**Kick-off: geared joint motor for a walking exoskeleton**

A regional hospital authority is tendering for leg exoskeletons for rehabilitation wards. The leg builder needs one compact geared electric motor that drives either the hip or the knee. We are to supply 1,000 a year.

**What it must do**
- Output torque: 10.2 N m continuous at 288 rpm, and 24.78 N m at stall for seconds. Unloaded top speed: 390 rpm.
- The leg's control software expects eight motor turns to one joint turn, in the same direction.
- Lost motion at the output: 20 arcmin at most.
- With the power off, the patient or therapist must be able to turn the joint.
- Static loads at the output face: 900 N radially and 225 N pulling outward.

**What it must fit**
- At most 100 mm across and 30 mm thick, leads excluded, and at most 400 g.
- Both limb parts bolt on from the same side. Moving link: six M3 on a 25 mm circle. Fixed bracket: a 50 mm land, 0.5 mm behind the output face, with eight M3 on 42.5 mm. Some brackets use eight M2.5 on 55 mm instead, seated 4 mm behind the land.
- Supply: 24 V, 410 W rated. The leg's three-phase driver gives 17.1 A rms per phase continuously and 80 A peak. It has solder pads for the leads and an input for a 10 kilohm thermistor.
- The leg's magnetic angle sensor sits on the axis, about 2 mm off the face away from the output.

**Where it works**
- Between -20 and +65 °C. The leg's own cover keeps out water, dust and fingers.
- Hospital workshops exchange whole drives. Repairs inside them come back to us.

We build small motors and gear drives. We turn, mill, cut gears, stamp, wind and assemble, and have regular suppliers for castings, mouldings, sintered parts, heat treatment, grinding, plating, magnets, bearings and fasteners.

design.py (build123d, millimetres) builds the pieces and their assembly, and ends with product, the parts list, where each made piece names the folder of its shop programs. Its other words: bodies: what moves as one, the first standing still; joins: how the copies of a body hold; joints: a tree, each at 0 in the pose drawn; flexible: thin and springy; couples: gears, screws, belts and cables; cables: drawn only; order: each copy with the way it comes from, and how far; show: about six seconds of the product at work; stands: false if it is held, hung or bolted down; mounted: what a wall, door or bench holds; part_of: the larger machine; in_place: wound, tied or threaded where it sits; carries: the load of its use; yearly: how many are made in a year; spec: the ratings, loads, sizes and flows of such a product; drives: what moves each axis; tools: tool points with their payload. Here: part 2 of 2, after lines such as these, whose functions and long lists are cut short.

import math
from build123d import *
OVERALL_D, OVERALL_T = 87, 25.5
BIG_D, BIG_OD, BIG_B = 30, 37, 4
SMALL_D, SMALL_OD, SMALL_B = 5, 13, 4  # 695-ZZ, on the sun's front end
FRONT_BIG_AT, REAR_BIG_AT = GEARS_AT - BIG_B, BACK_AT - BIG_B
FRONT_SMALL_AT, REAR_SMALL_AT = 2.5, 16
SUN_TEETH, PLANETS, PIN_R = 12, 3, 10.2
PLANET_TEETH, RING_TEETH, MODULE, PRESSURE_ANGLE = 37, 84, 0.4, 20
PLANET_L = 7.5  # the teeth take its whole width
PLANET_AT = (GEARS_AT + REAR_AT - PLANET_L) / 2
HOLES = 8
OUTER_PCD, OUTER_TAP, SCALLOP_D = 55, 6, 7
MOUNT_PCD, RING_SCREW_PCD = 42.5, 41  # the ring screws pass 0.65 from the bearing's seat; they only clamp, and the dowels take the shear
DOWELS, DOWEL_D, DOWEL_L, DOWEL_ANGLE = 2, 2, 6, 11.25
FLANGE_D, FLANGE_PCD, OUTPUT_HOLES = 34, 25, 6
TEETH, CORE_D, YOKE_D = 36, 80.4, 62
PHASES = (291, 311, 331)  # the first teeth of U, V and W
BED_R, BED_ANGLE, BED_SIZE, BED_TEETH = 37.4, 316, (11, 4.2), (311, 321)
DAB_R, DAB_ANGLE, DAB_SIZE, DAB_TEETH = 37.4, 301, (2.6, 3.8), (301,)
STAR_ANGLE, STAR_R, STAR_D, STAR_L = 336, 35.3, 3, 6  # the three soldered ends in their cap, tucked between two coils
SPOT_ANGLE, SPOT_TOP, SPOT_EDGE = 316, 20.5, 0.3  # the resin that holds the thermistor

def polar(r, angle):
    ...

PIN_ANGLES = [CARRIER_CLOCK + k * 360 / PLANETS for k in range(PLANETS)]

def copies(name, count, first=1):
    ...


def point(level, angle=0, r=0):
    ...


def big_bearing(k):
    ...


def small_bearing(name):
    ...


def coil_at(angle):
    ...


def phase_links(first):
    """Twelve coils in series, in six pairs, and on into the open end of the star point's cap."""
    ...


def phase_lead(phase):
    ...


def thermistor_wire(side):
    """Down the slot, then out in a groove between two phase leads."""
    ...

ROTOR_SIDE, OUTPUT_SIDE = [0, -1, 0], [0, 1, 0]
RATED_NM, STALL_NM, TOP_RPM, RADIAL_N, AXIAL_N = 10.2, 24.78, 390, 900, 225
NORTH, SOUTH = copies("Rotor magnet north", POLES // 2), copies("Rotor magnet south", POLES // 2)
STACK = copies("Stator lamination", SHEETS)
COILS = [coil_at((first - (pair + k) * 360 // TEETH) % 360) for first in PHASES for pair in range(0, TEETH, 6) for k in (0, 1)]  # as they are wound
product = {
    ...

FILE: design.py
    "joins": [
        *[[sheet, following, "glue"] for sheet, following in zip(STACK, STACK[1:])],  # by their bonding varnish
        *[[sheet, "Housing-1", "glue"] for sheet in STACK],
        *[["Core coat-1", sheet, "glue"] for sheet in (STACK[0], STACK[-1])],  # fused on
        *[[coil_name, "Core coat-1", "tie"] for coil_name in COILS],
        *[["Lead bed-1", coil_at(angle), "glue"] for angle in BED_TEETH],
        *[["Lead dab-1", coil_at(angle), "glue"] for angle in DAB_TEETH],
        *[["Resin spot-1", coil_at(SPOT_ANGLE + side * 180 // TEETH), "glue"] for side in (-1, 1)],
        ["Thermistor-1", "Resin spot-1", "glue"],
        *[["Star point-1", coil_at(STAR_ANGLE + side * 180 // TEETH), "glue"] for side in (-1, 1)],  # by the winding's varnish
        *[[pole, "Rotor ring-1", "glue"] for pole in NORTH + SOUTH],
        *[[dowel_name, "Housing-1", "press"] for dowel_name in copies("Ring dowel", DOWELS)],
        *[[pin_name, "Output flange-1", "press"] for pin_name in copies("Planet pin", PLANETS)],
        ["Rotor ring-1", "Rotor spider-1", "glue"],
        ["Encoder magnet-1", "Rotor spider-1", "glue"],
        ["Sun shaft-1", "Rotor spider-1", "press"],  # the round pilot
        ["Sun shaft-1", "Rotor spider-1", "glue"],  # retaining compound fills the spline's play
        ["Carrier bearing inner-1", "Output flange-1", "press"],
        ["Carrier bearing inner-2", "Rear carrier-1", "press"],
        ["Carrier bearing outer-2", "Ring gear-1", "glue"],  # retaining compound
        ["Sun bearing outer-1", "Output flange-1", "press"],
        ["Sun bearing inner-1", "Sun shaft-1", "glue"],  # epoxy paste, which also plugs the tooth gaps
        ["Hub bearing inner-1", "Rotor spider-1", "press"],
        ["Circlip-1", "Sun shaft-1", "snap"],
    ],
    "joints": [
        {"name": "output", "type": "hinge", "on": "stator", "moves": "carrier", "at": point(FRONT_BIG_AT + BIG_B / 2), "axis": ROTOR_SIDE},
        {"name": "rotor", "type": "hinge", "on": "carrier", "moves": "rotor", "at": point(REAR_SMALL_AT + SMALL_B / 2), "axis": ROTOR_SIDE},
        *[{"name": f"planet {k}", "type": "hinge", "on": "carrier", "moves": f"planet {k}", "at": point(PLANET_AT + PLANET_L / 2, a, PIN_R), "axis": ROTOR_SIDE}
          for k, a in enumerate(PIN_ANGLES, 1)],
    ],
    "couples": [
        *[{"follows": f"planet {k}", "drive": "output", "ratio": -RING_TEETH / PLANET_TEETH, "between": [f"Planet-{k}", "Ring gear-1"]} for k in range(1, PLANETS + 1)],
        {"follows": "rotor", "drive": "planet 1", "ratio": -PLANET_TEETH / SUN_TEETH, "between": ["Sun shaft-1", "Planet-1"]},
    ],
    "drives": [{"joint": "output", "by": ["Stator lamination-12", NORTH[0]], "rated": RATED_NM, "peak": STALL_NM, "speed": TOP_RPM * 6, "brake": False}],
    # Supply: the exoskeleton's 24 V rail, with its fuse and stop button, feeds its own three-phase driver (80 A).
    # Motor: leads U, V and W, 1 mm2 each, 17.1 A rated and 60 A for seconds, each through twelve coils to the star point.
    # Thermistor: two wires to the driver's temperature input. Encoder magnet: read by the driver's sensor, no cable. There is no brake.
    # The leads have tinned ends, which are soldered to the driver. The exoskeleton's bracket carries the guard over the open rotor.
    # A lead's eight strands and sleeve are one cable
    "cables": [*(phase_lead(phase) for phase in range(len(PHASES))), *(strands for first in PHASES for strands in phase_links(first)),
               thermistor_wire(-1), thermistor_wire(1)],
    "tools": [{"on": "Output flange-1", "at": point(0), "payload_kg": round(RADIAL_N / 9.81)}],
    "carries": [{"on": ["Output flange-1"], "newtons": RADIAL_N}],
    "order": [
        {"put": ["Housing-1"]},
        {"put": copies("Ring dowel", DOWELS), "from": ROTOR_SIDE, "travel": 20},
        {"group": "gear set", "steps": [
            {"put": ["Output flange-1"]},
            {"put": big_bearing(1), "from": ROTOR_SIDE, "travel": 10},
            {"put": copies("Planet pin", PLANETS), "from": OUTPUT_SIDE, "travel": 25},
            {"put": small_bearing("Sun"), "from": OUTPUT_SIDE, "travel": 10},
            {"put": copies("Thrust washer", PLANETS), "from": ROTOR_SIDE, "travel": 15},
            {"put": copies("Needle cage", PLANETS), "from": ROTOR_SIDE, "travel": 15},
            {"put": copies("Planet", PLANETS), "from": ROTOR_SIDE, "travel": 15},
            {"put": copies("Thrust washer", PLANETS, PLANETS + 1), "from": ROTOR_SIDE, "travel": 15},
            {"put": ["Rear carrier-1"], "from": ROTOR_SIDE, "travel": 15},
            {"put": copies("Carrier screw", PLANETS), "from": OUTPUT_SIDE, "travel": 15}]},
        {"put": ["@gear set"], "from": ROTOR_SIDE, "travel": 25},
        {"put": ["Ring gear-1"], "from": ROTOR_SIDE, "travel": 20},
        {"put": big_bearing(2), "from": ROTOR_SIDE, "travel": 10},
        {"put": copies("Ring screw", HOLES), "from": OUTPUT_SIDE, "travel": 15},
        {"group": "wound core", "steps": [
            {"put": STACK[:1]},
            *[{"put": [sheet], "from": ROTOR_SIDE, "travel": 10} for sheet in STACK[1:]],  # then pressed to height and baked
            {"put": ["Core coat-1"], "in_place": "poured"},
            *[{"put": [coil_name], "in_place": "wound"} for coil_name in COILS],
            {"put": ["Star point-1"], "from": OUTPUT_SIDE, "travel": 10},
            {"put": ["Resin spot-1", "Lead bed-1", "Lead dab-1"], "in_place": "poured"},
            {"put": ["Thermistor-1"], "from": [polar(1, SPOT_ANGLE)[0], 0, polar(1, SPOT_ANGLE)[1]], "travel": 10}]},  # into the wet resin; then all is varnished
        {"put": ["@wound core"], "from": ROTOR_SIDE, "travel": 20},
        {"group": "rotor", "steps": [
            {"put": ["Rotor spider-1"]},
            {"put": ["Sun shaft-1"], "from": OUTPUT_SIDE, "travel": 15},
            {"put": small_bearing("Hub"), "from": OUTPUT_SIDE, "travel": 25},
            {"put": ["Rotor ring-1"], "from": OUTPUT_SIDE, "travel": 25},
            {"put": NORTH, "from": OUTPUT_SIDE, "travel": 20},  # into every other notch of the comb
            {"put": SOUTH, "from": OUTPUT_SIDE, "travel": 20}]},
        {"put": ["@rotor"], "from": ROTOR_SIDE, "travel": 25},
        {"put": ["Circlip-1"], "from": OUTPUT_SIDE, "travel": 10},
        {"put": ["Encoder magnet-1"], "from": ROTOR_SIDE, "travel": 10},
    ],
    "show": [{"move": {"output": 60}, "seconds": 1.5}, {"move": {"output": -30}, "seconds": 1.5}, {"move": {"output": 360}, "seconds": 3, "steady": True}],
    "spec": {"size": [None, OVERALL_T, OVERALL_D], "grams": 327.3, "volts": 24, "watts": 410,
             "loads": [{"joint": "output", "newton_metres": STALL_NM}, {"on": "Output flange-1", "newtons": AXIAL_N, "way": OUTPUT_SIDE, "at": point(0)}],
             "mates": [["Output flange-1", f"PCD {FLANGE_PCD}"], ["Housing-1", f"PCD {OUTER_PCD}"], ["Housing-1", f"PCD {MOUNT_PCD}"]]},
}
